We rent service robots by the month to hotels and office buildings. We need an indoor delivery robot with two closed compartments that carries meals, parcels and linen from a desk to a door unattended.

1. Each compartment carries 10 kg and takes a tote 260 mm wide, 270 mm deep and 210 mm high. Powered doors stay locked on the way.
2. At most 550 mm wide, 650 mm deep and 1,100 mm high over everything that sticks out, and 55 kg empty.
3. Fully loaded, it drives at 0.7 m/s on the level, takes 1:12 ramps both ways and crosses 13 mm door thresholds.
4. It runs 9 hours on a charge, moving half of the time. Our docks supply 54.6 V, 3 A through two sprung fingers on the robot's centre line, 60 and 80 mm above the floor.
5. It stops for people and short of stairs. A closing door never pushes with more than 65 N. An emergency stop halts wheels and doors.
6. Without power it stands still on a ramp. Staff can then release it, push it away and open the doors by hand.
7. Guests spill drinks. Half a litre spilt in a compartment must stay out of the electronics, even when the robot brakes at 2 m/s².
8. Hirers are rough. Our technician must be able to change the battery and any outer cover with hand tools, without taking the compartments off, and change the battery with the robot standing.
9. A touch screen at standing height takes codes and shows messages.
10. 300 robots a year.

The maker should be an established builder of service machines, with its own assembly, electronics test, machining and sheet-metal work, and regular suppliers of castings, mouldings, forgings, extrusions, formed plastics, rubber, springs, circuit boards, plating and painting.

# The design

**What the floor asks of the drive**

I allow 50 kg for the empty robot, so 70 kg loaded. On a 1:12 ramp that pulls back with 70 × 9.81 × 0.083 = 57 N. With two 140 mm wheels each needs 57/2 × 0.07 = 2.0 N m. A 13 mm threshold is harder. The tyres carry about 140 N each when loaded (an estimate to be weighed), and to roll up the edge each needs 140 N × 41 mm = 5.7 N m.

A hub servo motor rated at 8.5 N m, 25.5 peak, covers both without a gearbox. At 0.8 m/s it turns at 109 rpm and can do 320. Each hub has a spring-applied 6 N m brake, three times what the ramp asks.

**Stacking the boxes**

Side by side, two 260 mm totes leave 30 mm of the 550 for walls, clearances and covers, which is too little. One behind the other they leave 110 mm of the 650. Two doors 46 mm deep take 92 of that, and 18 mm does not hold a partition, clearances and a bumper. So they stand one above the other, 338 mm apart, on a low base with the battery and wheels. The upper box ends at 922 mm and the console at 1,000.

Each box is a bent 3 mm aluminium shelf and roof, screwed between four extruded uprights of 12.7 × 40 mm. A 12.7 × 19 mm bar stiffens the shelf behind the door slots. Taking 100 N alone at mid-span, it sees 100 × 437/4 = 10.9 N m, or 14 MPa.

**Keeping the drive wheels on the floor**

With front castors, drive wheels and rear castors all rigid, a front castor on a 13 mm threshold lifts the drive wheel 13 × 220/392 = 7 mm, and drive is lost. Sprung drive wheels would follow the floor, but a spring soft enough for the empty robot gives the loaded one no more grip.

I use a rocker on each side: a milled aluminium arm with the drive wheel 80 mm behind its pivot and a front castor touching the floor 92 mm ahead. The tyre takes 92/172 = 53% of whatever the pivot carries, so grip grows with the load. The arm swings from −3.8 to 6.5 degrees, enough for a 15 mm sill, met squarely, under either wheel. A soft cushion under its heel damps pitching.

The castors cannot simply be pushed up a threshold: at 75 mm diameter they need more thrust than the tyres can grip. They need a run-up. At 0.5 m/s the robot holds 0.5 × 70 × 0.25 = 8.8 J; lifting about 240 N by 13 mm takes 3 J. The drive wheels need it too: to climb unaided they would have to grip the edge at 40.6/57 = 0.71. What the knocks take is to be tested.

The pivots load the chassis hard at such a step, so it is 3 mm S355 plate, and two dowels locate each steel pivot block.

**Doors with nowhere to go**

A 260 mm tote needs an opening of about 280 mm, and rigid leaves sliding sideways then take 2 × 280 = 560 mm of width. A door sliding up needs an opening of about 250 mm, for the tote to pass over a raised edge in the tray. With the upper door raised the robot ends at 308 + 323 + 2 × 250 = 1,131 mm, before any cover. A hinged door sweeps into the person waiting.

So each leaf is two hinged aluminium slats that run round a curve into a pocket beside the box. Pins with acetal shoes run in routed acetal tracks above and below. The slats are extrusions, because the hinge bead and socket then come with the profile.

One worm gear motor per door turns a 40-tooth pulley, and the leaves grip opposite runs of its belt. At 80 mm a turn and 60 rpm the 160 mm stroke takes 2 s. The motor's 0.28 N m gives 22 N at the belt. A worm cannot be driven backwards, so the pulley sits on a slip hub set to 0.7 N m. That is 0.7/0.0127 = 55 N, which caps the push on a hand and lets staff pull the leaves open. A solenoid bolt locks the door while it has current.

**Spilt drinks**

A lift-out tray, formed 30 mm deep, lies in each box. At 2 m/s² the liquid banks up along 28/0.204 = 137 mm, and the tray holds 0.5 × 28 × 137 × 305 mm, or 0.58 litre; the sloping front and round corners leave about 0.55. A tote standing in the tray, at its front, would leave only 45 mm of the width, or 0.5 × 28 × 137 × 45 mm = 0.09 litre. So a grating, bent from 1.9 mm aluminium, carries the tote level with the tray's rim. Its feet take less than 0.01 litre, and its front edge, raised 12 mm, keeps the tote off the door. Below, the deck over the electronics has lids on foam seals and an upturned back edge that sends water off its sides.

**Seeing, stopping and standing still**

A laser scanner and two depth cameras look through dark windows in the nose. The lower window gives the scanner about 150 degrees, so two sonars in each side wall watch the flanks. Cliff sensors see the floor about 470 mm ahead of the front castors; a stop from 0.8 m/s at 2 m/s² takes 0.16 m. A switching edge stands 17 mm ahead of the nose for creeping speed. It reaches only 30 mm above the floor, so a second one, 15 mm deep, crosses the front panel at 86 to 96 mm, just under the window.

The stop button has two channels. Either drops the wheel drives' enable line, so they brake under power, and opens a transistor of its own in the doors' 24 V supply, since the relays alone would let a door run for 0.6 s or more. Relays then cut wheels and doors and the brakes fall. With a dead battery, a knob on each hub releases its brake, reached behind a rubber plug in the side wall.

**Power and leads**

A bought 48 V, 15 Ah pack gives 648 Wh usable. I estimate 73 W moving and 42 W parked, so at half and half it runs 648/57.5 = 11 hours. Nickel-plated copper strips at the tail meet the dock's fingers.

Five leads leave each wheel through the bored axle. Four have a loop for the arm's swing; the fifth runs straight to the braking resistor, and its flexing is to be tested. The doors' supply and the stop circuit rise on the left behind the boxes, the leads of screen and aerial on the right. Leads to the side walls and battery gate are long enough for these to come off.

**Making 300 a year**

Plates are laser-cut and bent, bars sawn and tapped: no tools, and easy changes. Side walls, back and tail are large and shallow, so they are vacuum-formed ABS with 4 degrees of draft; raised fields stiffen the side walls and the back. Nose panel, corners, shoulder and hood need lugs, rebates, cups or bosses that formed sheet cannot give, so they are injection-moulded. Door drivers are printed. Motors, castors, rails, belts, sensors, computer and screen are bought.

**Assembly and service**

Wheels, arms, castors and electronics go on the chassis. Each compartment is built and its door run on the bench; uprights and deck join both into a tower, which is lowered on six posts. The nose covers slide in from the front, the battery from behind.

The battery comes out after six screws. A side wall comes off after two, by lowering it out of its hooks; the right one gives access to the door motors, the left one to the idlers.

**Check against the brief**

- Load: met by the shelf's bar, 14 MPa against a yield of about 240; the grating is to be load-tested. Tote: met. On the grating a tote has 318 mm of width between the box's walls and 323 mm of depth behind the raised edge. 243 mm stays clear above the grating, and 231 mm above its edge.
- Doors locked on the way: a bolt holds the left leaf and, through the belt, the right one, as long as there is power. Its strength is to be tested. The emergency stop cuts that power too, so whoever presses it on the way can pull the doors open: missed. The 24 V bolts must give way to 12 V ones, fed from the 12 V supply, which the stop leaves on.
- Size: met, 499 × 574 × 1,000 mm. Mass: 50 kg, an estimate to be weighed.
- Speed: met, 0.8 m/s. Ramps: torque met, taken at 0.5 m/s; grip of the empty robot at a ramp's foot is to be tested.
- Thresholds: the travel suits 15 mm met squarely; crossing is to be tested. In reverse it is missed: the robot backs up only on the level, so the controller turns it round on the spot first, which takes a free circle of about 0.7 m; whether the buyer's sites have it is to be asked.
- Run time: met by calculation, 11 hours with a new pack; 8.9 if it never parks. At 80% of its capacity the pack gives 9.0, and is due for change. Dock heights: met, strips at 60 and 80 mm.
- Stopping for people and stairs: to be tested. Emergency stop: met by the circuit, which halts wheels and doors. If a door motor takes 0.1 s to run down, each of its two leaves moves on by 80 × 0.1 = 8 mm, and the gap closes by 16 mm; that and freeing a caught hand are to be tested.
- Door push: 55 N by the hub's setting, to be tested.
- Standing on a ramp: brake torque met, 6 N m against 2.0; the tyres' grip is to be tested. Pushing without power: met on the level. The knobs stay off once turned, so on a ramp the loaded robot pulls with 57 N and runs away if let go: a release that acts only while held must be designed. Opening by hand takes about 55 N on leaves without a handle, so it is to be tested; the goods are then unlocked.
- Spills: met on the level by calculation, 0.55 − 0.01 = 0.54 litre with a tote on the grating; to be tested, with sloshing. Braking down a 1:12 ramp steepens the liquid to 0.287, which leaves 0.5 × 28 × 98 × 305 mm = 0.42 litre at most: missed. The tray's rim and the grating must rise by about 5 mm.
- Battery: met, six screws from behind. Covers: not yet met, since the nose covers are screwed from below, some of them behind the bumper bar, so the robot must be raised. Its 50 kg are too much for one technician, so that needs a stand that lifts it and lets it neither slip nor tip, still to be designed. The front panel also hangs on the lead between the two switching edges, which still needs a plug. Sills, header, aprons and bands are glued on, and need screws or clips.
- Screen: met for height, centred at 967 mm. It faces the back and the doors face the front, so the user walks round, which the buyer has yet to judge.
- Volume: laser-cutting, bending and forming suit 300 a year; for the injection moulds that isn't shown until they are costed.

One more weak spot stays open: the doors keep out dust, not water, so the drives below them need drip guards. Two more can hurt someone. A forward push of about 45 N at the top starts to lift the rear castors (an estimate), and a guest leaning on the screen can push harder. Braking at 2 m/s² pushes it the same way, with 70 × 2 = 140 N at the loaded robot's centre of gravity; how near that comes is to be worked out. The rockers must move forward into the 76 mm of depth left; how far is to be worked out, since it costs the tyres grip, and whether the robot then withstands a leaning guest is to be tested. The second switching edge ends 145 mm from the centre line, so the nose's corners have only the lower one, 30 mm above the floor, and above 96 mm the nose has none. Whether the corners need edges of their own, and whether the cameras see all that overhangs, is to be tested. The folding door is the least proven mechanism and should be built first.

**Open points**

None of these changes is in the model that follows.

- Tipping, the nose's corners and the brake knobs hold up its release.
- The stand, the plug between the switching edges, the higher tray, the drip guards, the trim's fixings and the 12 V bolts with their supply are due before the first hire.

design.py (build123d, millimetres) builds the pieces and their assembly, and ends with product, the parts list, where each made piece names the folder of its shop programs. Its other words: bodies: what moves as one, the first standing still; joins: how the copies of a body hold; joints: a tree, each at 0 in the pose drawn; stops: copies that meet at the end of a range; couples: gears, screws, belts and cables; followers: pushed along until they touch; rolls: how it runs on the floor; cables: drawn only; order: each copy with the way it comes from, and how far; show: about six seconds of the product at work; along: threaded on before the wire is fixed; bends: pressed aside as the other moves; carries: the load of its use; yearly: how many are made in a year; spec: the ratings, loads, sizes and flows of such a product; drives: what moves each axis; tools: tool points with their payload. Part 1 of 4:

FILE: design.py
"""Indoor delivery robot with two compartments behind powered shutters."""

import math
from functools import cache

from build123d import *


# Stock and walls
PLATE = 3.04  # chassis, deck, shelves, roofs, brackets
SHEET = 1.9  # battery tray, gratings, drive plates, cliff mounts and the deck's lids
PLATE_BEND = 4
SHEET_BEND = 2
WALL = 3  # moulded covers
SKIN = 2.7  # formed covers, from 3 mm sheet; the deeper tail cover from 3.5
THIN_SKIN, TRAY_WALL = 1.8, 2  # formed lid and trays, from 2 and 2.5 mm sheet
FORM_DRAFT = 4
SEAM = 0.6
TAPE = 0.1
COAT = 0.06  # powder
TRIM_T = 3
FOAM = 5
FIELD_H = 2  # stiffening fields in formed covers
LEAD_IN = 0.4
M3_CLEAR, M4_CLEAR, M5_CLEAR = 3.4, 4.5, 5.5
M3_SINK = 6.8  # ISO 10642
M3_CLINCH, M4_CLINCH, M5_CLINCH = 4.2, 5.4, 6.4  # holes for self-clinching nuts
TOOL_WAY = 8  # a screwdriver passes
POST_THREAD = 14

# Outside
HEIGHT = 1000
HEM_Z = 30  # lower edge of the covers
NOSE_Y = -275
FRONT_Y = -190  # sills, lid and end blocks
BACK_Y = 250
TAIL_Y = 275
BACK_RIM_Y = 236
TAIL_TOP = 261
INNER_X = 221  # covers and sills between the side walls
SIDE_X = 236.5
SIDE_TOP = 918
SIDE_EDGE = 7
KNEE_Y, KNEE_Z, LEAN = -192, 864, 50  # the arch leans back from here
SIDE_FOOT = [(-194, -20, 15), (-209, 236, 60), (KNEE_Y, 274, 70)]  # y, z, radius
TUCK_AT, TUCK_TURN, TUCK_R = (-95, 30), 30, 330  # the lower front corner turns in
BULGE_Z, BULGE_R, BULGE_H = 78, 93, 12  # over the drive wheel
SIDE_FIELDS = [(30, 440, 350, 250), (55, 765, 300, 210)]  # y, z, length, height
FLANK_SONARS, KNOB_WAY = [(-145, 140), (120, 140)], 50  # y, z; the hole to the brake's hand release

# Nose
PROW = [(-275, 0), (-275, 50), (-275, 100), (-275, 140), (-274.5, 168), (-272, 191), (-266, 208), (-254, 221),
        (-232, 235), (-212, 249), (-199, 265), (-192.5, 283), (-190.5, 300), (-189, 320)]  # y, z on the centre line
RIDGE_X, PROW_SAG = 156, 21  # the nose falls back by the sag at the ridge
FACET_AT, FACET_TURN, FACET_LEAN = (157, -253.5, 160), 36, 0.9
RIDGE_R = 9
CORNER_SEAM = [(145, 0, 0), (155, 198, 50), (213, 248, 45), (INNER_X + 3, 284, 0)]  # x, z, radius
CORNER_PANEL = [(2, -122, 8), (62, -122, 18), (73, 46, 14), (44, 46, 20), (7, 14, 25)]  # on the facet
PANEL_T = 1
BROW_Z = 208  # front panel to shoulder
WINDOW = [(135, 108, 10), (142, 168, 2)]  # right half: x, z, radius
BROW_WINDOW = [(142, 169, 2), (147, 186, 12), (136, BROW_Z, 6)]
APERTURES = [[(128, 115, 6), (134, 162, 6)], [(126, 177, 6), (126, 204, 6)]]
PANE = 2
CHANNEL_X = 171
SHOULDER_TOP = 295
SHOULDER_BACK = -124
BAND_Y = -151  # back of the bands and end blocks
LUG_W, LUG_T, LUG_EASE = 12, 2.6, 0.16
PANEL_LUGS, CORNER_LUGS = [(118, -241), (138, -236)], [(195, -202), (180, -213)]  # screws under the chassis, then under the deck

# Hood and console
ARCH = [(236, 890, 0), (230, 962, 55), (185, 989, 90), (136, 992, 40), (108, HEIGHT, 60)]  # x, z, radius
MOUTH = [(220, 900, 0), (216, 955, 45), (180, 976, 50), (137, 978, 9), (115, 937, 12)]  # recess beside the console
CONSOLE_FACE = [(108, 941, 9), (129, 982, 10), (102, 995, 20)]
CHIN_Z = 930
SCOOP_Y = 5  # back of the recesses
SCOOP_WALL = 2
SCREEN_AT, SCREEN_SLOPE = (0, 172, 967), 23
SCREEN_W, SCREEN_H = 165, 100
SPEAKER_X = 135
HOOD_BOSSES = [(60, -80), (165, 222)]
HOOD_PEG, PEG_D, PEG_SLOT = (148, 228), 3.6, 5.6  # locate it on the roof: the right peg in a hole, the left in a slot

# Chassis
CHASSIS_Z = 96  # the castors' height
CHASSIS_TOP = CHASSIS_Z + PLATE
POST_D, POST_L, SKIRT_POST_L = 12.7, 80, 67
DECK_Z = CHASSIS_TOP + POST_L
DECK_TOP = DECK_Z + PLATE
LUG_ZS = [z - LUG_T + 0.1 for z in (CHASSIS_Z, DECK_Z)]  # where the screws bear on the drafted lugs
LUG_WAY = 9  # an upper lug's screw passes the chassis
CHANNEL_Z = DECK_TOP + POST_L + WALL
SKIRT_T = 6
SKIRT_Z = CHASSIS_Z - SKIRT_POST_L - SKIRT_T
BAR_T, BAR_R, BAR_Y, BAR_BACK = 6.35, 580, -277, -118  # the bumper's bar: its front arc lies just ahead of the nose
BAR_Z = CHASSIS_Z - SKIRT_POST_L - BAR_T
BUMPER_T, BUMPER_H, BUMPER_X = 15, 10, 214  # it switches within 2 and gives 7 more; a stop from 0.1 m/s takes 6.5
BUMPER_LEAD = (15, BAR_Y + 12)
NOSE_EDGE_X, NOSE_EDGE_Z = 145, 86  # a second switching edge, on the front panel under the window
NOSE_LEAD = (BUMPER_LEAD[0] - 4, NOSE_EDGE_Z + BUMPER_H / 2)  # x, z
DECK_POSTS = [(200, -90), (200, 150), (75, -205)]  # the first two stand by the uprights
SHOULDER_POST, CUP_R, CUP_Z = (92, -138), 6, DECK_TOP + SKIRT_POST_L + WALL
SKIRT_POSTS = [(side * x, y) for side in (1, -1) for x, y in ((210, -106), (210, 92), (108, 132))]
BAR_POSTS = [(side * x, y) for side in (1, -1) for x, y in ((45, -248), (200, -155))]
FRONT_CASTOR, REAR_CASTOR, CASTOR_SWEEP = (125, -192), (145, 200), 126
CASTOR_D, CASTOR_W, CASTOR_TRAIL, CASTOR_GAP = 75, 46, 20, 12
CASTOR_PLATE, CASTOR_HOLES, CASTOR_SEAT = 52, 38, 2
BATTERY = (150, 240, 60)
BATTERY_Y, BATTERY_Z = 93, 32.5  # it slides out astern, between the castors
BATTERY_BACK, BATTERY_PLUG_Z = BATTERY_Y + BATTERY[1] / 2, 77
BATTERY_LEAD = (0, 224)
TRAY_X, TRAY_FLANGE = 78, 100
TRAY_HOLES = (182, 160)
BATTERY_PAD_X = 50
GATE_X, GATE_SCREW_X = 60, 95
HATCHES = {"board": ((-90, 90), (-20, 160)), "computer": ((-78, 78), (-163, -45))}  # in the deck, each under a sealed lid
HATCH_SCREWS = {"board": [(x, y) for x in (-102, 102) for y in (15, 125)], "computer": [(0, -175), (-90, -70), (90, -70)]}
HATCH_R, SEAL_W, SEAL_T, HATCH_STANDOFF = 8, 6, 4.5, 6  # the standoffs leave the foam squeezed by a third
DAM_Y, DAM_H = 202, 18  # the deck's upturned back edge sends spills off its sides

# Drive wheels and suspension
WHEEL_D, WHEEL_W, TRACK = 140, 45, 370
AXLE_Z = WHEEL_D / 2
AXLE_D, AXLE_FLATS = 15, 12
BRAKE_D, BRAKE_H = 96, 10  # the hub's brake cover
ARM_X, ARM_T, ARM_R, ARM_L = 145, 17.8, 12, 80
PIVOT_Z = 44  # low, so that braking lifts the tyre little
BUSH_D, PIVOT_D, PIVOT_L, PIVOT_THREAD = 14, 12, 30, 10
PIVOT_SINK = 9.8  # of the shoulder in its H7 seat; leaves the arm 0.4 of end play
CLAMP_PITCH = 42
CAP_T, CAP_W, CAP_L = 15.875, 19.05, 56
BLOCK_W, BLOCK_T, BLOCK_H = 31.75, 25.4, 63.5
BLOCK_SCREWS, BLOCK_DOWELS = [(-8, -6), (8, 6)], [(-9, 6), (9, -6)]
BLOCK_X = ARM_X - 10 - BLOCK_W / 2
DOWEL_D, DOWEL_L, DOWEL_IN = 4, 12, 8
DOWEL_SEAT, DOWEL_SLIP = DOWEL_D - 0.02, DOWEL_D + 0.1  # reamed in the block and in the chassis
CAP_TOP = AXLE_Z + AXLE_FLATS / 2 + CAP_T
# Each arm is a rocker with the drive wheel behind its pivot and a front castor ahead, so the tyre takes 53% of whatever the pivot carries
REACH_T, REACH_BEND, REACH_Z = 4.76, 6, 80  # the castor's bracket, and its seat on the arm
REACH_HEEL, REACH_RISE, REACH_SLOPE, REACH_SCREW_YS = -70, -132, 35, (-80, -110)
REACH_GAP = 6  # the bracket clears the pivot block with the rubber stop squeezed
SWING = (-3.8, 6.5)  # to each stop: the castor, or the drive wheel, stands on a sill of 15
BUFFER_D, BUFFER_H = 16, 8
BUMP_Y, DIVE_Y, BUMP_Z = 39, -119, CHASSIS_Z - BUFFER_H  # the stops over the arm's tail and over the bracket
CUSHION_D, CUSHION_H, CUSHION_SET, CUSHION_Y = 15, 25, 1, 36  # under the heel, 6 N/mm, drawn at its free length: it damps the body's pitch, and leaves the tyre its grip at a ramp's foot
TOE_Z, DROOP_LEG_Y, DROOP_SCREW_YS, STRAP_W = 27, 57, (74, 92), 26

# Frame
WALL_GAP = 15
FRAME_X = SIDE_X - SKIN - WALL_GAP
UPRIGHT_T, UPRIGHT_W, UPRIGHT_WALL, UPRIGHT_PORTS = 12.7, 40, 2, 28
UPRIGHT_X, UPRIGHT_YS, UPRIGHT_TOP = FRAME_X + UPRIGHT_T / 2, (-60, 170), 913
UPRIGHT_PLAY = 1  # each way in the deck's slots: the compartments set the width
FLANGE, FLANGE_HOLE, HEAD_PASS = 27, 18, 10.5
CLEAT, CLEAT_L, CLEAT_HOLES, CLEAT_YS = 14.287, 30, 20, (-108, 108)
CLEAT_Z = CHASSIS_Z - CLEAT / 2
HOOK_W, HOOK_T, HOOK_H, HOOK_PLAY = 12, 5, 8, 0.4
HOOK_YS = (UPRIGHT_YS[0] + (UPRIGHT_W + HOOK_W) / 2 + HOOK_PLAY, UPRIGHT_YS[1] - (UPRIGHT_W + HOOK_W) / 2 - HOOK_PLAY)
BEAM_Y, BEAM_W, BEAM_H, BEAM_L, BEAM_SCREW_XS, BEAM_THREAD = -52, 12.7, 19.05, 418, (70, 203), 9

# Compartments
FLOOR_Z, LEVEL, DOOR_H = 308, 338, 265
LEVELS = {"lower": 0, "upper": LEVEL}
TRACK_T = 8
SHELF_TOP = FLOOR_Z - TRACK_T
ROOF_TOP = FLOOR_Z + DOOR_H + TRACK_T + PLATE
LID_Z = ROOF_TOP + LEVEL
LID_X = 217
BOX_X, BOX_Y = 212, -185  # side and front of tracks and shelves
SILL_H, SILL_LEG = 12.5, 1.5
APRON_WALL = 1.5
LINER_X, LINER_YS, LINER_T, LINER_BEND = 159, (-132, 190), 3, 24  # inside, as wide as the open door; its edges stay 13 from the slats
TRAY_H, TRAY_TRIM, TRAY_DRAFT = 30, 8, 10  # it keeps half a litre in a stop at 2 m/s2
GRATE_X, GRATE_YS, GRATE_LIP = 138, (-134, -105, 172), 12  # y of the raised edge, and of the sides' ends
GRATE_FEET = [(60, -118), (60, 5), (60, 125)]
LINER_TAB, LINER_TAB_Y = 24, -40
TRACK_IN = (194, -144)  # inner edges at the side and the front
TRACK_SCREWS = [(0, -163.3), (203, 4), (-203, 4)]
JAMB_SCREW, JAMB_THREAD = (205, -175), 8
JAMB_X, LIP_T = 204, 3  # the post is rigid only beyond this, 14 or more from the slats; its face is a rubber lip that yields to a finger
RISER_X, RISER_Y, RISER_D = 120, 215, 32  # cable ways
REFLECTOR, REFLECTOR_X = (34, 8), 186.5
END_BLOCK, END_WALL = (49.5, 46), 2.5
END_BLOCK_Z, END_SCREW_Z = 610, 601

# Doors
DOOR_Y = -172  # line of the hinge pins
PIN_XS = (5.5, 102, 170)
SLAT_FACE, SLAT_WALL = 5, 1.6
PIN_D, PIN_L, DRIVE_PIN_L, PIN_IN, PIN_PORT = 3, 16, 30, 10, 2.8
PIN_SEAT = PIN_D - 0.03  # reamed for a press fit
BOSS_R, EDGE_T = 3.1, 2  # round the pins; the leaves' rubber edges
BEAD_R, SOCKET_R, SOCKET_MOUTH, FOLD = 3.4, 3.7, (93, 195), 72  # the slats' hinge: a mouth of 5.75 on a bead of 6.8
FIN_L, FIN_T = 38, 2.4  # on the narrow slat: closes the pocket behind the shut door
SHOE_D, SHOE_L, SHOE_FLANGE, SHOE_T, SHOE_BORE = 6.2, 5, 9.6, 1, 3.1
SLAT_H = DOOR_H - 2 * SHOE_T - 1.2
GROOVE_W, GROOVE_DEEP, GROOVE_X, GROOVE_END = 7, 5.5, 168.5, -9
GROOVE_RS = (20, 73)  # 45 degrees each; the wide one eases the shoes into the pocket
DRIVE_SLOT = 4
STROKE = 160  # of each leaf

# Door drive
HANGER_L, SPACER_D = 25, 9.525
DRIVE_Z = SHELF_TOP - HANGER_L  # top of the drive plate
HANGERS = [(200, -134), (150, -78)]
RAIL_Y, RAIL_L, RAIL_H, RAIL_SCREW_XS = -134, 384, 10, (50, 170)
CARRIAGE_X, CARRIAGE_HOLES = 15.5, (10, 15)
BELT_Y, PULLEY_X, BELT_W, BELT_T = -104, 193, 6, 1.38
PULLEY_TEETH, BELT_PITCH, PULLEY_D = 40, 2, 24.96
PULLEY_Z, BELT_Z = 2.2, 13  # above the drive plate
BELT_FEED = PULLEY_TEETH * BELT_PITCH  # a turn
MOTOR_HOLES = [(x, y) for x in (-25, 8) for y in (-9, 9)]
MOTOR_SLOT = 10.6
DRIVER_H, DRIVER_SEAT, DRIVER_ARM, MAGNET_X = 11, 5.3, 17, 7
FINGER_W, FINGER_T, FINGER_ROOT = 9.8, 7, RAIL_Y - 15
REED_AHEAD, REED_OFF, REED_HOLES = 7, 4, 14  # the reed lies along the travel, and the magnet stops over its near blade
REED_XS = (REED_AHEAD - MAGNET_X, -REED_AHEAD - MAGNET_X - STROKE)
LOCK, LOCK_AT, LOCK_HOLES = (16, 22, 20), (-DRIVER_ARM - 3, -73), 24  # its bolt stands behind the left driver while it has current
LOCK_SCREW_Y, BOLT_D, BOLT_Z, BOLT_STROKE = -5, 5, 15, 4

# Electrics
BOARD_T, BOARD_STANDOFF = 1.6, 12
POWER_BOARD, POWER_AT = (170, 100), (0, 37)
POWER_PLUGS = {"battery": (-72, -24), "left wheel": (38, -39), "right wheel": (60, -39), "dock": (-66, 42), "socket": (-48, 42), "switch": (-32, 41),
               "stop": (-15, 43), "sense": (19, 44), "12 V": (40, 42), "24 V": (58, 42), "left brake": (77, 4), "right brake": (77, -6)}
CONTROL_BOARD, CONTROL_AT = (160, 60), (0, 124)
CONTROL_PLUGS = {"left wheel": (-61, -23), "left cliff": (-46, -23), "computer": (-32, -22), "battery": (-19, -23), "bumper": (-9, -23),
                 "sense": (19, -23), "right cliff": (46, -23), "right wheel": (61, -23),
                 "left sonar": (-63, 23), "lower door": (-49, 23), "upper door": (-33, 23), "12 V": (-15, 23), "fan": (14, 23), "24 V": (40, 23), "right sonar": (63, 23),
                 "left beacon": (-70, 8), "right beacon": (70, 8), "left tail cliff": (-70, -6), "right tail cliff": (70, -6),
                 "left front flank": (-56, -6), "right front flank": (56, -6), "left rear flank": (-56, 8), "right rear flank": (56, 8)}
DOOR_BOARD, DOOR_BOARD_AT = (110, 50), (0, 220)  # on the shelf, behind the back cover
DOOR_PLUGS = {"open": (-26, 19), "shut": (-10, 19), "motor": (18, 19), "bus": (-24, -19), "lamp": (0, -19), "goods": (22, -19), "lock": (-38, 19)}
BOARD_HOLES = {POWER_BOARD: ((-80, 0, 80), 45), CONTROL_BOARD: ((-75, 0, 75), 25), DOOR_BOARD: ((-50, 50), 11)}  # columns, and the rows' distance from the middle
COMPUTER, COMPUTER_AT, COMPUTER_HOLES = (120, 110, 46), (0, -104), (134, 80)
COMPUTER_PORTS, PLUG_ROOM = [(-22, 29), (0, 14), (22, 29)], 45  # y, z on both side faces; straight length before each
CONVERTER, CONVERTER_AT, CONVERTER_HOLES = (64, 50, 26), (64, 205), 76
RESISTOR_AT, RESISTOR_HOLES = (113, 75), 62
SCANNER_AT, SCANNER_HOLES = (0, -222), 40
CAMERA, CAMERA_AT, CAMERA_HOLES = (70, 20, 19), (-45, -236), 45
TILTED_AT, CAMERA_TILT, CAMERA_TAB = (40, -229), 45, 27  # the second looks up from a tab of the deck, at what overhangs
CLIFF_AT, CLIFF_DIP, CLIFF_SPLAY = (105, -222), 20, 20  # through the window: they see the floor 470 ahead of the castors, outside the wheels' tracks
CLIFF_FOOT, CLIFF_LEG, CLIFF_REACH, CLIFF_HOLES = 22, 24, 15, 26
TAIL_CLIFF_AT, TAIL_LEAD = (190, 238), (190, 214)
FRONT_LEAD, WHEEL_LEAD_X, LEAD_D = (25, -178), 114, 20
BACK_SCREW_X, BACK_ROWS = 160, (0, 2, 3)
TAIL_SCREWS = [(135, 122), (135, 190)]
TAIL_FOOT_Y, TAIL_FOOT_X = 253, 125
FAN_Z, FAN_T, FAN_HOLES = 155, 15, 50
SWITCH_AT, SOCKET_AT, ISOLATOR_AT, ISOLATOR_L = (-90, 155), (90, 155), (-58, 182), 36
SONAR_AT, SONAR_L, BEACON_AT, BEACON_L = (165, 155), 30, (55, 122), 20
SONAR_HOLE = 18.5
STOP_Z, RELEASE_X = 876, 60
DOCK, DOCK_TOP = (90, 12.7, 50.8), CHASSIS_Z - SEAM
GATE_Y = TAIL_Y - DOCK[1]
DOCK_SCREW, CONTACT_ZS, CONTACT, CONTACT_HOLES = (38, 70), (60, 80), (70, 12), 48
SLEEVE_D, SLEEVE_HOLE, SLEEVE_FLANGE, SLEEVE_T = 7.2, 7.5, 9, 2
SLEEVE_L = SLEEVE_T + DOCK[1] + 0.2  # longer than the block is thick, so that the screw clamps metal only
TAG_T, TAG_L, SPRING_WASHER_T = 0.8, 14, 0.6
AERIAL_AT = (60, 70)
LAMP_Z, GOODS_AT = 555, (0, 25)
TIE_H, TIE_D, RISER_TIE_Z, WHEEL_TIE = RISER_Y - LINER_YS[1] - LINER_T, 10, 445, (78, -34)

X, Y, Z = Vector(1, 0, 0), Vector(0, 1, 0), Vector(0, 0, 1)
CUT, KEEP = Mode.SUBTRACT, Mode.INTERSECT
FAR = 1200
ALL = (-FAR, FAR)
BROW = Plane((0, KNEE_Y, KNEE_Z), X, (0, -math.cos(math.radians(LEAN)), math.sin(math.radians(LEAN))))
DESK = Plane(Pos(SCREEN_AT) * Rot(-SCREEN_SLOPE, 0, 0))
FACET = Plane(Pos(FACET_AT) * Rot(0, 0, FACET_TURN) * Rot(90 + FACET_LEAN, 0, 0))


# Features that many pieces share

def about(half, middle=0):
    return middle - half, middle + half


def pair(*points):
    """Each point on the right, then on the left."""
    return [(side * x, *rest) for side in (1, -1) for x, *rest in points]


def grid(dx, dy, at=(0, 0)):
    return [(at[0] + i * dx / 2, at[1] + j * dy / 2) for i in (-1, 1) for j in (-1, 1)]


def whole(half):
    """The corners of a symmetric outline, from its right half."""
    return [*half, *[(-x, y, r) for x, y, r in reversed(half) if x]]


def outline(corners, inset=0):
    """A face through corners (u, v, radius)."""
    with BuildSketch() as sketch:
        with BuildLine():
            Polyline([c[:2] for c in corners], close=True)
        make_face()
        for u, v, radius in corners:
            if radius:
                fillet(sketch.vertices().sort_by_distance((u, v, 0))[0], radius)
        if inset:
            offset(amount=-inset, kind=Kind.INTERSECTION)
    return sketch.face()


def pad(u, v, radius, inset=0):
    return outline([(u[0], v[0], radius), (u[1], v[0], radius), (u[1], v[1], radius), (u[0], v[1], radius)], inset)


def slot(at, length, width, turn=0):
    with BuildSketch() as sketch:
        with Locations(at):
            SlotOverall(length, width, rotation=turn)
    return sketch.face()


def prism(face, axis, span, mode=Mode.ADD, taper=0):
    """Extrudes a face drawn in (y, z), (x, z) or (x, y) along "x", "y" or "z"."""
    plane, way = {"x": (Plane.YZ, X), "y": (Plane.XZ, Y), "z": (Plane.XY, Z)}[axis]
    placed, way = Pos(way * span[0]) * (plane * face), way * math.copysign(1, span[1] - span[0])
    extrude(placed if placed.normal_at().dot(way) > 0 else -placed, abs(span[1] - span[0]), taper=taper, mode=mode)


def drafted(section, axis, span, draft):
    """Lofts section(inset) along an axis, so that it narrows by the draft angle."""
    plane, way = {"x": (Plane.YZ, X), "y": (Plane.XZ, Y), "z": (Plane.XY, Z)}[axis]
    insets = (0, abs(span[1] - span[0]) * math.tan(math.radians(draft)))
    loft([Pos(way * at) * (plane * section(inset)) for at, inset in zip(span, insets)], ruled=True)


def box(x, y, z, mode=Mode.ADD):
    with Locations((sum(x) / 2, sum(y) / 2, sum(z) / 2)):
        Box(abs(x[1] - x[0]), abs(y[1] - y[0]), abs(z[1] - z[0]), mode=mode)


def rod(d, span, at=((0, 0),), axis="z", mode=Mode.ADD):
    """Cylinders along an axis, at points in the other two coordinates."""
    mid = sum(span) / 2
    places = {"x": lambda u, v: Pos(mid, u, v) * Rot(0, 90, 0), "y": lambda u, v: Pos(u, mid, v) * Rot(90, 0, 0), "z": lambda u, v: Pos(u, v, mid)}
    with Locations(*[places[axis](u, v) for u, v in at]):
        Cylinder(d / 2, abs(span[1] - span[0]), mode=mode)


def holes(d, at=((0, 0),), span=ALL, axis="z"):
    rod(d, span, at, axis, CUT)


def mirrored(shape):
    with BuildPart() as other:
        add(shape)
        mirror(about=Plane.YZ, mode=Mode.REPLACE)
    return other.part


# Nose

@cache
def prow(depth):
    """The solid behind the nose's skin, or behind a surface so deep under it."""
    centre = Edge.make_spline([(0, y, z) for y, z in PROW])
    steps, sections = 32, []
    for x in (-250, -125, 0, 125, 250):
        fall = PROW_SAG / (FRONT_Y - NOSE_Y) / RIDGE_X**2
        points = []
        for k in range(steps + 1):
            p, t = centre @ (k / steps), centre % (k / steps)
            inward = Vector(0, t.Z, -t.Y * (1 - fall * x * x)).normalized()
            slant = math.hypot(1, 2 * fall * x * (p.Y - FRONT_Y) * inward.Y)
            points.append(Vector(x, p.Y - (p.Y - FRONT_Y) * fall * x * x, p.Z) + inward * depth * slant)
        back = [points[-1], (x, -100, 330), (x, -100, -10), points[0]]
        sections.append(Wire([Edge.make_spline(points, parameters=list(range(steps + 1))), *map(Edge.make_line, back, back[1:])]))
    with BuildPart() as body:
        loft([Face(wire) for wire in sections])
    return body.part


@cache
def cheek(depth):
    """The prow's right corner: a facet, blended into the shoulder along the ridge."""
    with BuildPart() as body:
        add(prow(depth))
        split(bisect_by=FACET.offset(-depth), keep=Keep.BOTTOM)
        facet = body.faces().filter_by(GeomType.PLANE).sort_by(lambda f: f.normal_at().dot(FACET.z_dir))[-1]
        fillet(facet.edges().sort_by(lambda e: e.center().Y)[0], RIDGE_R - depth)
    return body.part


def between_corners(inset):
    return outline(whole([*CORNER_SEAM, (INNER_X + 3, 330, 0)]), inset)


def lug_screws(places):
    return [(x, y, z) for (x, y), z in zip(places, LUG_ZS)]


def lugs(screws):
    """Lugs that slide under the chassis and under the deck."""
    with BuildPart() as tongues:
        for x, y, z in screws:
            prism(pad(about(LUG_W / 2, x), (z - 0.1, z - 0.1 + LUG_T), 0, LUG_EASE), "y", (y + 6, y - 34), taper=-0.55)
    return tongues.part


def drilled_lugs(moulding, screws):
    with BuildPart() as cover:
        add(moulding)
        for x, y, z in screws:
            holes(M4_CLEAR, [(x, y)], (z - 1, z + LUG_T + 1))
    return cover.part


def front_moulding():
    with BuildPart() as rebate:
        prism(outline(whole([WINDOW[0], (*WINDOW[1][:2], 0), BROW_WINDOW[1], (BROW_WINDOW[2][0] - 2, BROW_Z + 4, 0)])), "y", (-300, -200))
        add(prow(PANE + TAPE), mode=CUT)
    with BuildPart() as ledge:
        prism(pad(ALL, (WINDOW[0][1] - WALL, 230), 0), "y", (-300, -200))
        add(prow(PANE + 2.2), mode=CUT)
    with BuildPart() as room:
        add(prow(WALL))
        add([ledge.part, lugs(pair(*lug_screws(PANEL_LUGS)))], mode=CUT)
    with BuildPart() as panel:
        prism(between_corners(SEAM / 2), "y", (-300, -200))
        box(ALL, ALL, (HEM_Z, BROW_Z), KEEP)
        add(prow(0), mode=KEEP)
        add(room.part, mode=CUT)
        add(rebate.part, mode=CUT)
        for aperture in APERTURES:
            prism(outline(whole(aperture)), "y", ALL, CUT)
        holes(4, [NOSE_LEAD], axis="y")
    return panel.part


def make_front_panel():
    return drilled_lugs(front_moulding(), pair(*lug_screws(PANEL_LUGS)))


def pane(corners):
    with BuildPart() as glass:
        prism(outline(whole(corners), SEAM / 2), "y", (-300, -200))
        add(prow(0), mode=KEEP)
        add(prow(PANE), mode=CUT)
    return glass.part


def make_sensor_window():
    return pane(WINDOW)


def make_brow_window():
    return pane(BROW_WINDOW)


@cache
def corner_moulding():
    with BuildPart() as room:
        add(cheek(WALL))
        add(lugs(lug_screws(CORNER_LUGS)), mode=CUT)
    with BuildPart() as cover:
        add(cheek(0))
        box((100, INNER_X), (-300, -185), (HEM_Z, SHOULDER_TOP - 25), KEEP)
        prism(between_corners(-SEAM / 2), "y", ALL, CUT)
        add(room.part, mode=CUT)
        extrude(FACET.offset(-PANEL_T) * outline(CORNER_PANEL), 5, dir=-Y, mode=CUT)
    return cover.part


def make_right_corner_cover():
    return drilled_lugs(corner_moulding(), lug_screws(CORNER_LUGS))


def make_left_corner_cover():
    return mirrored(make_right_corner_cover())


def make_corner_panel():
    with BuildPart() as panel:
        prism(outline(CORNER_PANEL, 1), "z", about(PANEL_T / 2))
    return panel.part


@cache
def shoulder_body(depth):
    with BuildPart() as body:
        add(prow(depth))
        channel = [(CHANNEL_X - 1, CHANNEL_Z, 5), (CHANNEL_X + 1, SHOULDER_TOP, 3.5), (300, SHOULDER_TOP, 0), (300, 400, 0)]
        prism(outline(whole(channel), -depth), "y", ALL, CUT)
        with Locations(*pair((*SHOULDER_POST, CUP_Z - depth))):  # sunk screws pass under the band
            Cone(CUP_R + depth, CUP_R + depth + 1, 20, align=(Align.CENTER, Align.CENTER, Align.MIN), mode=CUT)
    return body.part


def make_shoulder():
    with BuildPart() as shoulder:
        prism(between_corners(SEAM / 2), "y", (-300, SHOULDER_BACK))
        box(about(INNER_X), ALL, (BROW_Z + SEAM, FAR), KEEP)
        add(shoulder_body(0), mode=KEEP)
        add(shoulder_body(WALL), mode=CUT)
        for side in (1, -1):  # room for the door drive
            box((side * 160, side * FAR), (BAND_Y - 1, 0), ALL, CUT)
        holes(M5_CLEAR, pair(SHOULDER_POST))
    return shoulder.part


# Side walls

def brow_y(z):
    return KNEE_Y + (z - KNEE_Z) * math.tan(math.radians(LEAN))


@cache
def side_body(depth):
    """The right side wall as a solid, longer and deeper than it is trimmed."""
    face, foot = SIDE_X - depth, INNER_X - 14
    corners = [*SIDE_FOOT, (KNEE_Y, KNEE_Z, 180), (brow_y(960), 960, 15), (BACK_Y + 2, 960, 15), (BACK_Y + 2, -20, 15)]
    with BuildPart() as bulge:
        with Locations(Pos(face - 2, 0, BULGE_Z) * Rot(0, 90, 0)):
            Cone(BULGE_R - depth * 0.4, BULGE_R - depth * 0.4 - BULGE_H - 2, BULGE_H + 2, align=(Align.CENTER, Align.CENTER, Align.MIN))
        fillet(bulge.edges().sort_by(Axis.X)[-1], 12 - depth)
        box(ALL, ALL, (-FAR, 0), CUT)
    with BuildPart() as tuck:
        with BuildSketch(Plane(Pos(SIDE_X, *TUCK_AT) * Rot(TUCK_TURN, 0, 0))):
            with Locations((-TUCK_R, 0)):
                Circle(TUCK_R - depth)
                Rectangle(2 * (TUCK_R - depth), FAR, align=(Align.CENTER, Align.MIN))
        extrude(amount=FAR, both=True)
    with BuildPart() as body:
        drafted(lambda inset: outline(corners, depth + inset - 1), "x", (foot, SIDE_X + 2), FORM_DRAFT)
        add(tuck.part, mode=KEEP)
        crown = [f for f in body.faces() if f.normal_at().X > 0.7]
        fillet([e for f in crown for e in f.edges() if sum(e in g.edges() for g in crown) == 1], SIDE_EDGE - depth)
        add(bulge.part)
        for y, z, length, height in SIDE_FIELDS:  # stiffening fields
            prism(pad(about(length / 2, y), about(height / 2, z), 36, depth * 0.1), "x", (face - 0.5, face + FIELD_H), taper=78)
    return body.part


SIDE_HOLES = {M4_CLEAR: [(y, CLEAT_Z) for y in CLEAT_YS], SONAR_HOLE: FLANK_SONARS, KNOB_WAY: [(0, AXLE_Z)]}


@cache
def make_right_side_wall():
    with BuildPart() as wall:
        add(side_body(0))
        box((INNER_X + SEAM, FAR), ALL, (HEM_Z, SIDE_TOP), KEEP)
        add(side_body(SKIN), mode=CUT)
        for d, at in SIDE_HOLES.items():
            holes(d, at, axis="x")
    return wall.part


def make_left_side_wall():
    return mirrored(make_right_side_wall())


# Hood with the console

def desk_z(y):
    return SCREEN_AT[2] - (y - SCREEN_AT[1]) * math.tan(math.radians(SCREEN_SLOPE))


@cache
def hood_body(depth):
    profile = [(brow_y(880), 880, 0), (BACK_Y + 4, 880, 0), (BACK_Y, desk_z(BACK_Y), 20), (20, desk_z(20), 0), (brow_y(1030), 1030, 0)]
    with BuildPart() as body:
        prism(outline(whole(ARCH), depth), "y", ALL)
        prism(outline(profile, depth), "x", ALL, KEEP)
        ends = [f for f in body.faces() if abs(f.normal_at().Y) > 0.02]
        rims = [e for f in ends for e in f.edges() if sum(e in g.edges() for g in ends) == 1 and e.center().Z > 895]
        fillet([e for e in rims if e.center().Y > 0], 10 - depth)
        front = body.faces().sort_by(lambda f: f.normal_at().Y)[0]
        fillet([e for e in front.edges() if e.center().Z > 895], 6 - depth)
    return body.part


def make_hood():
    with BuildPart() as room:
        add(hood_body(WALL))
        for (x, y), foot in zip(pair(*HOOD_BOSSES), (LID_Z + THIN_SKIN, LID_Z) * 2):  # screw bosses
            with BuildSketch(Plane.XY.offset(foot)):
                with Locations((x, y)):
                    Circle(3.7)
            extrude(amount=40, taper=-0.6, mode=CUT)
            with Locations((x, y, foot)):
                Cone(1.45, 1.05, 40, align=(Align.CENTER, Align.CENTER, Align.MIN))
        with Locations(*pair((*HOOD_PEG, LID_Z - PLATE))):
            Cone(PEG_D / 2 - 0.15, PEG_D / 2 + 0.2, 30, align=(Align.CENTER, Align.CENTER, Align.MIN), mode=CUT)
        split(bisect_by=BROW.offset(-WALL + 0.2), keep=Keep.BOTTOM)
        split(bisect_by=DESK.offset(-WALL + 0.2), keep=Keep.BOTTOM)
        chin = brow_y(MOUTH[-1][1])
        prism(pad(about(MOUTH[-1][0] - 5), (chin - 3, chin + 2.6), 0), "z", (CHIN_Z, CHIN_Z + 12), CUT, taper=-2)
    with BuildPart() as hood:
        add(hood_body(0))
        box(ALL, ALL, (SIDE_TOP + SEAM, FAR), KEEP)
        add(room.part, mode=CUT)
        mouth = whole([(x, brow_y(z), r) for x, z, r in MOUTH])
        with BuildPart(mode=CUT):
            drafted(lambda inset: outline(mouth, inset - 0.8), "z", (HEIGHT, 905), 1)
        reach = (SCREEN_H / 2 + 2) * math.cos(math.radians(SCREEN_SLOPE))  # screen opening
        prism(pad(about(SCREEN_W / 2 + 2), about(reach + 1, SCREEN_AT[1] - 0.5), 3), "z", (HEIGHT + 1, 936), CUT, taper=1)
        for x, y in pair(*[(SPEAKER_X + 6 * k, SCREEN_AT[1]) for k in range(-2, 3)]):  # speaker slots
            prism(slot((x, y), 24, 3, 90), "z", (980, 950), CUT, taper=1)
        holes(4, [(0, brow_y(CONSOLE_FACE[-1][1] - 3))])  # lamp lead
    return hood.part


@cache
def scoop_body(depth):
    """The right recess's dark insert as a solid."""
    corners = [(MOUTH[0][0] - 1, 900, 0), *MOUTH[1:4], (95, 900, 0)]
    with BuildPart() as body:
        prism(outline(corners, depth - SCOOP_WALL - 0.5), "y", (-170, SCOOP_Y + 20))
        split(bisect_by=Plane((0, SCOOP_Y, LID_Z), X, (0, 1, 0.2)).offset(-depth), keep=Keep.BOTTOM)
        back = body.faces().sort_by(Axis.Y)[-1]
        fillet([e for e in back.edges() if e.center().Z > 905], 8 - depth)
    return body.part


@cache
def make_right_console_insert():
    with BuildPart() as scoop:
        add(scoop_body(0))
        box(ALL, ALL, (LID_Z + THIN_SKIN + SEAM, FAR), KEEP)
        split(bisect_by=BROW.offset(-WALL), keep=Keep.BOTTOM)
        add(scoop_body(SCOOP_WALL), mode=CUT)
        box((0, 150), (-FAR, brow_y(MOUTH[-1][1]) + 4), ALL, CUT)  # clear of the console's chin
    return scoop.part


def make_left_console_insert():
    return mirrored(make_right_console_insert())


def up_brow(z):
    return (z - KNEE_Z) / math.cos(math.radians(LEAN))


def make_console_face():
    with BuildPart() as face:
        prism(outline(whole([(x, up_brow(z), r) for x, z, r in CONSOLE_FACE])), "z", (0, PANEL_T))
        holes(4, [(0, up_brow(CONSOLE_FACE[-1][1] - 3))])
    return face.part


@cache
def lid_body(depth):
    top = LID_Z + THIN_SKIN - depth
    with BuildPart() as body:
        prism(pad(about(LID_X + 20), (FRONT_Y - 1.5, SCOOP_Y + 30), 12, depth), "z", (LID_Z - 18, top), taper=FORM_DRAFT)
        fillet(body.edges().group_by(Axis.Z)[-1], 6 - depth)
        prism(pad(about(195), (-150, -112), 12, depth * 0.3), "z", (top - 0.5, top + 3), taper=55)
    return body.part


def make_lid():
    with BuildPart() as lid:
        add(lid_body(0))
        box(about(LID_X), (-FAR, SCOOP_Y + 5), (FLOOR_Z + LEVEL + DOOR_H, FAR), KEEP)
        add(lid_body(THIN_SKIN), mode=CUT)
        holes(M4_CLEAR, pair(HOOD_BOSSES[0]))
    return lid.part


# Back covers

def flange_zs():
    """Heights of the screws in the flanges of shelves and roofs, from below."""
    return [top + lift - FLANGE_HOLE for lift in LEVELS.values() for top in (SHELF_TOP, ROOF_TOP)]


BACK_SCREWS = pair(*[(BACK_SCREW_X, flange_zs()[k]) for k in BACK_ROWS])


@cache
def back_body(depth):
    with BuildPart() as body:
        prism(pad(about(INNER_X + 0.5), (TAIL_TOP - 25, SIDE_TOP + 25), 18, depth), "y", (BACK_RIM_Y - 10, BACK_Y - depth), taper=FORM_DRAFT)
        fillet(body.edges().group_by(Axis.Y)[-1], 10 - depth)
        for z in (430, 735):  # stiffening fields
            prism(pad(about(135), about(82, z), 30, depth * 0.2), "y", (BACK_Y - depth - 0.5, BACK_Y - depth + FIELD_H), taper=65)
    return body.part


def back_openings():
    """Slots as faces, and round holes as (x, z, diameter)."""
    vents = [slot((x, z), 40, 5, 90) for z in (470, 775) for x, in pair(*[(60 + 12 * k,) for k in range(4)])]
    keyway = slot((0, STOP_Z + 10), 6, 3.6, 90)  # IEC 60947-5-1 hole D22; wider for the cutter
    return [*vents, keyway], [(0, STOP_Z, 22.3), (RELEASE_X, STOP_Z, 16.2), *[(x, z, M4_CLEAR) for x, z in BACK_SCREWS]]


def trimmed_cover(body, heights, openings):
    slots, rounds = openings
    with BuildPart() as cover:
        add(body(0))
        box(ALL, (BACK_RIM_Y, FAR), heights, KEEP)
        add(body(SKIN), mode=CUT)
        extrude([Plane.XZ * face for face in slots], FAR, dir=Y, mode=CUT)
        for x, z, d in rounds:
            holes(d, [(x, z)], axis="y")
    return cover.part


def make_back_cover():
    return trimmed_cover(back_body, (TAIL_TOP + SEAM, SIDE_TOP), back_openings())


@cache
def tail_body(depth):
    with BuildPart() as body:
        prism(pad(about(INNER_X + 0.5), (HEM_Z - 40, TAIL_TOP + 0.5), 34, depth), "y", (BACK_RIM_Y - 10, TAIL_Y - depth), taper=FORM_DRAFT)
        fillet(body.edges().group_by(Axis.Y)[-1], 24 - depth)
    return body.part


def tail_openings():
    vents = [slot((0, FAN_Z + 10 * k), 56, 5) for k in range(-2, 3)]
    dock = pad(about(DOCK[0] / 2 + 1.5), about(DOCK[2] / 2 + 1.5, DOCK_TOP - DOCK[2] / 2), 3)
    rounds = {26: [SWITCH_AT, SOCKET_AT, ISOLATOR_AT, *pair(SONAR_AT)], 19: pair(BEACON_AT), M4_CLEAR: pair(*TAIL_SCREWS)}
    return [*vents, dock], [(x, z, d) for d, places in rounds.items() for x, z in places]


def make_tail_cover():
    return trimmed_cover(tail_body, (HEM_Z, FAR), tail_openings())


# Chassis

def folded(line, t, radius):
    """The section of a bent sheet, from its middle line."""
    points = [Vector(p) for p in line]
    ways = [(b - a).normalized() for a, b in zip(points, points[1:])]
    sides = {1: [], -1: []}
    for k, p in enumerate(points):
        near = ways[max(k - 1, 0):k + 1]
        turn = round(near[0].cross(near[-1]).Z)
        mitre = Z.cross(near[0] + near[-1]) / (1 + near[0].dot(near[-1]))
        for side, corners in sides.items():
            q = p + mitre * (side * t / 2)
            corners.append((q.X, q.Y, abs(turn) * (radius if turn == side else radius + t)))
    return outline(sides[1] + sides[-1][::-1])


def along_x(at, pitch):
    return [(at[0] - pitch / 2, at[1]), (at[0] + pitch / 2, at[1])]


def along_y(at, pitch):
    return [(at[0], at[1] - pitch / 2), (at[0], at[1] + pitch / 2)]


def board_holes(size, at=(0, 0)):
    columns, row = BOARD_HOLES[size]
    return [(at[0] + x, y) for x in columns for y in about(row, at[1])]


CASTORS = pair(FRONT_CASTOR) + pair(REAR_CASTOR)
FRONT_CASTOR_SCREWS, REAR_CASTOR_SCREWS = ([p for at in pair(row) for p in grid(CASTOR_HOLES, CASTOR_HOLES, at)] for row in (FRONT_CASTOR, REAR_CASTOR))
REACH_SCREWS = pair(*[(ARM_X, y) for y in REACH_SCREW_YS])
TRAY_SCREWS = grid(*TRAY_HOLES, (0, BATTERY_Y))
PIVOT_SCREWS, PIVOT_DOWELS = ([(x + u, y + v) for x, y in pair((BLOCK_X, -ARM_L)) for u, v in pattern] for pattern in (BLOCK_SCREWS, BLOCK_DOWELS))
DROOP_FEET = pair(*[(ARM_X, y) for y in DROOP_SCREW_YS])
BRACKET_FEET = pair((TAIL_FOOT_X, TAIL_FOOT_Y))
BASE_STANDOFFS = board_holes(POWER_BOARD, POWER_AT) + board_holes(CONTROL_BOARD, CONTROL_AT)
UNIT_SCREWS = grid(*COMPUTER_HOLES, COMPUTER_AT) + pair(*along_x(CONVERTER_AT, CONVERTER_HOLES), *along_y(RESISTOR_AT, RESISTOR_HOLES))
CLIFF_SCREWS = pair(*along_x(TAIL_CLIFF_AT, CLIFF_HOLES))
CLIFF_MOUNTS = [Pos(x, y, DECK_Z) * Rot(0, 0, math.copysign(CLIFF_SPLAY, x)) for x, y in pair(CLIFF_AT)]
CLIFF_SEAT = Pos(0, 0, -SHEET / 2) * Rot(90 + CLIFF_DIP, 0, 0) * Pos(0, -CLIFF_REACH, SHEET / 2)
MOUNT_HOLES = along_x((0, -CLIFF_REACH), 16)
MOUNT_SCREWS = [tuple((mount * Pos(at)).position)[:2] for mount in CLIFF_MOUNTS for at in MOUNT_HOLES]
CAMERA_SCREWS, CAMERA_BACK = along_x(CAMERA_AT, CAMERA_HOLES), along_x((0, CAMERA[2] / 2), CAMERA_HOLES)
TILTED = Pos(*TILTED_AT, PLATE / 2) * Rot(-CAMERA_TILT, 0, 0) * Pos(0, -(PLATE + CAMERA[1]) / 2, -CAMERA_TAB)  # on the deck
WALL_CLEATS, GATE_CLEATS = pair(*[(SIDE_X - SKIN - CLEAT / 2, y) for y in CLEAT_YS]), pair((GATE_SCREW_X, GATE_Y - PLATE - CLEAT / 2))
GATE_CLEAT_SCREWS = [p for at in GATE_CLEATS for p in along_x(at, CLEAT_HOLES)]
CLEAT_SCREWS = [p for at in WALL_CLEATS for p in along_y(at, CLEAT_HOLES)] + GATE_CLEAT_SCREWS
LID_SCREWS = HATCH_SCREWS["board"] + HATCH_SCREWS["computer"]
UPRIGHT_FEET = pair(*[p for y in UPRIGHT_YS for p in along_y((UPRIGHT_X, y), UPRIGHT_PORTS)])
FAN_SCREWS = grid(FAN_HOLES, FAN_HOLES, (0, FAN_Z))
CHASSIS_LEADS, DECK_LEADS = [FRONT_LEAD, *pair((WHEEL_LEAD_X, 0), TAIL_LEAD)], [(CAMERA_AT[0], -190)]
CHASSIS_LUGS, DECK_LUGS = (pair(*row) for row in zip(PANEL_LUGS, CORNER_LUGS))
BOW = [(70, -264, 300), (150, -246, 40), (216, -198, 8), (216, -180, 8)]  # front of chassis and deck


def make_chassis():
    edge = [*BOW, (232, -128, 20), (232, 230, 5), (210, 230, 4), (210, 245, 8), (160, 266, 20)]
    well = [(128, -46, 4), (160, -46, 2), (160, -79, 15), (211, -79, 6), (211, -58, 4), (220, -58, 4), (220, 48, 4), (211, 48, 4), (211, 70, 6),
            (160, 70, 2), (160, 31, 2), (128, 31, 4)]
    with BuildPart() as plate:
        prism(outline(whole(edge)), "z", (0, PLATE))
        for side in (1, -1):
            prism(outline([(side * x, y, r) for x, y, r in well]), "z", ALL, CUT)
            prism(pad((side * 86, side * 157), (-224, -131), 4), "z", ALL, CUT)  # the castor's bracket rises here, and the shoulder's screw passes
        holes(M5_CLEAR, PIVOT_SCREWS + DROOP_FEET + SKIRT_POSTS + BAR_POSTS + pair(*DECK_POSTS))
        holes(DOWEL_SLIP, PIVOT_DOWELS)
        holes(M4_CLEAR, along_x(SCANNER_AT, SCANNER_HOLES))
        holes(M5_CLINCH, REAR_CASTOR_SCREWS + TRAY_SCREWS + BRACKET_FEET)
        holes(M4_CLINCH, CHASSIS_LUGS)
        holes(LUG_WAY, DECK_LUGS)  # all nose covers are undone from below
        holes(M3_CLINCH, BASE_STANDOFFS)
        holes(3, UNIT_SCREWS + CLIFF_SCREWS + CLEAT_SCREWS)
        holes(LEAD_D, CHASSIS_LEADS)
        holes(RISER_D, [BATTERY_LEAD])  # an XT60 plug passes its grommet
    return plate.part


def make_deck():
    side, mid, tilt, (x, y) = 232.5, PLATE / 2, math.radians(CAMERA_TILT), TILTED_AT
    tab = [(y + 10, mid), (y, mid), (y - CAMERA_TAB * math.sin(tilt), mid - CAMERA_TAB * math.cos(tilt))]
    with BuildPart() as plate:
        prism(outline(whole([*BOW, (side, -110, 20), (side, DAM_Y - 10, 0)])), "z", (0, PLATE))
        prism(folded([(DAM_Y - 20, mid), (DAM_Y, mid), (DAM_Y, DAM_H)], PLATE, PLATE_BEND), "x", about(side))
        prism(pad(about(CAMERA[0] / 2 + 4, x), (-300, y + 5), 1.5), "z", ALL, CUT)
        prism(folded(tab, PLATE, PLATE_BEND), "x", about(CAMERA[0] / 2, x))
        with BuildSketch(Plane(TILTED * Plane.XZ.location)):
            with Locations(*CAMERA_BACK):
                Circle(M3_CLEAR / 2)
            SlotOverall(CAMERA[2] + 10, 10, rotation=90)  # for the camera's plug
        extrude(amount=-CAMERA[1], mode=CUT)
        for hatch in HATCHES.values():  # fuses, plugs and the computer are reached through these
            prism(pad(*hatch, HATCH_R), "z", ALL, CUT)
        holes(M3_CLINCH, LID_SCREWS)
        for at in UPRIGHT_FEET:
            prism(slot(at, M5_CLEAR + 2 * UPRIGHT_PLAY, M5_CLEAR), "z", ALL, CUT)
        holes(M5_CLEAR, pair(*DECK_POSTS, SHOULDER_POST))
        holes(M3_CLEAR, CAMERA_SCREWS + MOUNT_SCREWS)
        holes(M4_CLINCH, DECK_LUGS)
        holes(LEAD_D, DECK_LEADS)
    return plate.part


def hatch_lid(hatch):
    with BuildPart() as lid:
        prism(pad(*HATCHES[hatch], HATCH_R, -SEAL_W - 1), "z", (0, SHEET))
        for x, y in HATCH_SCREWS[hatch]:  # ears
            inward = (x - math.copysign(6, x), y) if x else (x, y + 6)
            prism(slot(inward, 24, 12, 0 if x else 90), "z", (0, SHEET))
        holes(M3_CLEAR, HATCH_SCREWS[hatch])
    return lid.part


def make_board_lid():
    return hatch_lid("board")


def make_computer_lid():
    return hatch_lid("computer")


def post(length):
    with BuildPart() as bar:
        rod(POST_D, (0, length))
        for span in ((0, POST_THREAD), (length - POST_THREAD, length)):
            holes(5, span=span)
    return bar.part


def make_deck_post():
    return post(POST_L)


def make_skirt_post():
    return post(SKIRT_POST_L)


def bar_outline(grow=0):
    with BuildSketch() as plan:
        add(outline(whole([(120, -283, 0), (214, -214.5, 20), (227, BAR_BACK, 3)])))
        with Locations((0, BAR_Y + BAR_R)):
            Circle(BAR_R, mode=KEEP)
        fillet(plan.vertices().sort_by(Axis.Y)[:2], 60)
        if grow:
            offset(amount=grow)
    return plan.face()


def make_bumper_bar():
    with BuildPart() as bar:
        prism(bar_outline(), "z", (0, BAR_T))
        holes(CASTOR_SWEEP, pair(FRONT_CASTOR))
        prism(slot((BUMPER_LEAD[0], BAR_Y), 34, 12, 90), "z", ALL, CUT)
        holes(M5_CLEAR, BAR_POSTS)
    return bar.part

def make_under_skirt():
    well = [(158, -73, 6), (212, -73, 6), (212, -46, 3), (220, -46, 4), (220, 52, 4), (212, 52, 3), (212, 73, 6), (128, 73, 6), (128, 14, 6), (158, 14, 6)]
    with BuildPart() as skirt:
        prism(outline(whole([(227, BAR_BACK + SEAM, 3), (230, -90, 60), (230, 228, 20), (192, 270, 30)])), "z", (0, SKIRT_T))
        holes(CASTOR_SWEEP, pair(REAR_CASTOR))
        for side in (1, -1):
            prism(outline([(side * x, y, r) for x, y, r in well]), "z", ALL, CUT)
        for x, y in pair(TAIL_CLIFF_AT):
            prism(pad(about(12, x), about(12, y), 6), "z", ALL, CUT)
        holes(M5_CLEAR, SKIRT_POSTS)
    return skirt.part


def make_battery_tray():
    floor, top, end = BATTERY_Z - SHEET / 2, CHASSIS_Z - SHEET / 2, BATTERY_BACK - BATTERY[1] - SHEET_BEND - SHEET / 2
    hat = [(-TRAY_FLANGE, top), (-TRAY_X, top), (-TRAY_X, floor), (TRAY_X, floor), (TRAY_X, top), (TRAY_FLANGE, top)]
    with BuildPart() as tray:
        prism(folded(hat, SHEET, SHEET_BEND), "y", about(BATTERY[1] / 2 - 12, BATTERY_Y))
        prism(folded([(end, floor + 22), (end, floor), (BATTERY_Y, floor)], SHEET, SHEET_BEND), "x", about(40))
        holes(M5_CLEAR, TRAY_SCREWS)
    return tray.part


def make_battery_gate():
    """Shuts the battery in and carries the charging contacts; two screws from behind."""
    wall, lip, floor, top = GATE_Y - PLATE / 2, BATTERY_BACK + PLATE / 2, BATTERY_Z + PLATE, CHASSIS_Z - SEAM
    with BuildPart() as gate:
        prism(folded([(lip, floor + 20), (lip, floor), (wall, floor), (wall, top)], PLATE, PLATE_BEND), "x", about(GATE_X))
        prism(pad(about(GATE_SCREW_X + 10), (CLEAT_Z - 10, top), 3), "y", (GATE_Y - PLATE, GATE_Y))
        prism(pad(about(CONTACT_HOLES / 2 + 8), (CONTACT_ZS[0] - 8, CONTACT_ZS[1] + 8), 6), "y", about(PLATE, wall), CUT)  # 3.5 clear of the live sleeves
        holes(M4_CLEAR, pair((GATE_SCREW_X, CLEAT_Z), DOCK_SCREW), axis="y")
    return gate.part


def make_battery_pad():
    with BuildPart() as foam:
        prism(pad(about(12), about(95), 3), "z", (0, FOAM))
    return foam.part


def make_tail_bracket():
    wall, foot = TAIL_Y - SKIN - PLATE / 2, CHASSIS_TOP + PLATE / 2
    with BuildPart() as bracket:
        prism(folded([(TAIL_FOOT_Y - 10, foot), (wall, foot), (wall, 200)], PLATE, PLATE_BEND), "x", about(SONAR_AT[0] + 19))
        holes(M5_CLEAR, BRACKET_FEET)
        holes(M4_CLEAR, GATE_CLEAT_SCREWS)  # over the screws' tips
        holes(M4_CLINCH, pair(*TAIL_SCREWS), axis="y")
        countersinks(rearward(FAN_SCREWS, BRACKET_Y))
        for d, at in {57: [(0, FAN_Z)], 19.2: [SWITCH_AT], 16.2: [SOCKET_AT], 18.2: pair(SONAR_AT), 12.2: [ISOLATOR_AT, *pair(BEACON_AT)]}.items():
            holes(d, at, axis="y")
    return bracket.part


def make_cliff_mount():
    mid, dip = -SHEET / 2, math.radians(CLIFF_DIP)
    with BuildPart() as mount:
        prism(folded([(-CLIFF_FOOT, mid), (0, mid), (CLIFF_LEG * math.sin(dip), mid - CLIFF_LEG * math.cos(dip))], SHEET, SHEET_BEND), "x", about(CLIFF_HOLES / 2 + 5))
        holes(3, MOUNT_HOLES)
        with Locations(*[CLIFF_SEAT * Pos(at) for at in along_x((0, 0), CLIFF_HOLES)]):
            Hole(1.5, SHEET + 1)
    return mount.part


CONTACT_SCREWS = [p for z in CONTACT_ZS for p in along_x((0, z), CONTACT_HOLES)]


def make_contact_block():
    with BuildPart() as block:
        box(about(DOCK[0] / 2), (GATE_Y, TAIL_Y), (DOCK_TOP - DOCK[2], DOCK_TOP))
        holes(SLEEVE_HOLE, CONTACT_SCREWS, axis="y")
        holes(4, pair(DOCK_SCREW), axis="y")
    return block.part


def make_contact_sleeve():
    with BuildPart() as sleeve:
        rod(SLEEVE_FLANGE, (0, SLEEVE_T))
        rod(SLEEVE_D, (0, SLEEVE_L))
        chamfer(sleeve.edges().sort_by(Axis.Z)[-1], LEAD_IN)
        holes(M3_CLEAR)
    return sleeve.part


def countersinks(spots):
    """For ISO 10642 M3."""
    with Locations(*spots):
        CounterSinkHole(M3_CLEAR / 2, M3_SINK / 2, PLATE + 1, 90)


def make_charging_contact():
    with BuildPart() as strip:
        prism(slot((0, 0), *CONTACT), "z", (0, PLATE))
        countersinks(up(along_x((0, 0), CONTACT_HOLES), PLATE))
    return strip.part


# Suspension

def on_arm(y, z, swing):
    """The point of the arm that lies at y, z when it has swung so far."""
    return tuple(Vector(y + ARM_L, z - PIVOT_Z).rotate(Axis.Z, -swing))[:2]


AXLE_BED = AXLE_Z - PIVOT_Z - AXLE_FLATS / 2
ARM_SEAT = AXLE_BED + AXLE_FLATS - 0.3  # the cap bears on the axle's flat, not on the arm
ARM_HEEL, ARM_TOP = TOE_Z + CUSHION_H - CUSHION_SET - PIVOT_Z, REACH_Z - PIVOT_Z
ARM_TAIL = on_arm(BUMP_Y + BUFFER_D / 2, BUMP_Z, SWING[1])
AXLE_NOTCH = [(ARM_L + 7.6, ARM_SEAT, 1), (ARM_L + 7.6, AXLE_BED, 3.3), (ARM_L - 7.6, AXLE_BED, 3.3), (ARM_L - 7.6, ARM_SEAT, 1)]
ARM_BODY = [(ARM_L - 34, ARM_SEAT, 20), (14, ARM_TOP, 20), (-46, ARM_TOP, 2), (-46, 22, 8), (-12, -ARM_R, ARM_R), (20, -ARM_R, 20), (ARM_L + 18, ARM_HEEL, 20),
            (ARM_TAIL[0], ARM_HEEL, 2), (*ARM_TAIL, 2), (ARM_L + 30, ARM_SEAT, 20)]
ARM_OUTLINE = ARM_BODY + AXLE_NOTCH


def make_swing_arm():
    with BuildPart() as arm:
        prism(outline(ARM_OUTLINE), "z", about(ARM_T / 2))
        holes(BUSH_D)
        chamfer(arm.edges().filter_by(GeomType.CIRCLE).filter_by(lambda e: e.is_closed), LEAD_IN)
        holes(5, along_x((ARM_L, 0), CLAMP_PITCH), (ARM_SEAT - POST_THREAD, FAR), "y")
        holes(5, [(ARM_L + y, 0) for y in REACH_SCREW_YS], (ARM_TOP - POST_THREAD, FAR), "y")
    return arm.part


@cache
def make_right_castor_bracket():
    (x, y), low, high = FRONT_CASTOR, REACH_Z + REACH_T / 2, CHASSIS_Z + REACH_T / 2
    crest = REACH_RISE - (high - low) / math.tan(math.radians(REACH_SLOPE))
    with BuildPart() as bracket:
        prism(folded([(REACH_HEEL, low), (REACH_RISE, low), (crest, high), (y - CASTOR_PLATE / 2 - 1, high)], REACH_T, REACH_BEND), "x", (x - CASTOR_PLATE / 2 - 1, ARM_X + 9))
        prism(pad((0, ARM_X - 9), (-ARM_L - BLOCK_T / 2 - REACH_GAP, 0), 3), "z", ALL, CUT)  # round the pivot block
        holes(M5_CLEAR, REACH_SCREWS[:2])
        holes(M5_CLINCH, FRONT_CASTOR_SCREWS[:4])
    return bracket.part


def make_left_castor_bracket():
    return mirrored(make_right_castor_bracket())


def make_axle_cap():
    with BuildPart() as cap:
        box(about(CAP_W / 2), about(CAP_L / 2), (-CAP_T, 0))
        holes(M5_CLEAR, along_y((0, 0), CLAMP_PITCH))
    return cap.part


def make_pivot_block():
    with BuildPart() as block:
        box(about(BLOCK_W / 2), about(BLOCK_T / 2), (-BLOCK_H, 0))
        holes(PIVOT_THREAD, [(0, PIVOT_Z - CHASSIS_Z)], axis="x")
        holes(PIVOT_D, [(0, PIVOT_Z - CHASSIS_Z)], (BLOCK_W / 2 - PIVOT_SINK, FAR), "x")  # ISO 7379 shoulder, tightened to 20 N m
        chamfer(block.edges().filter_by(GeomType.CIRCLE).sort_by(Axis.X)[-1], LEAD_IN)
        holes(5, BLOCK_SCREWS, (-POST_THREAD, 0))
        holes(DOWEL_SEAT, BLOCK_DOWELS, (-DOWEL_IN - 1, 0))
    return block.part
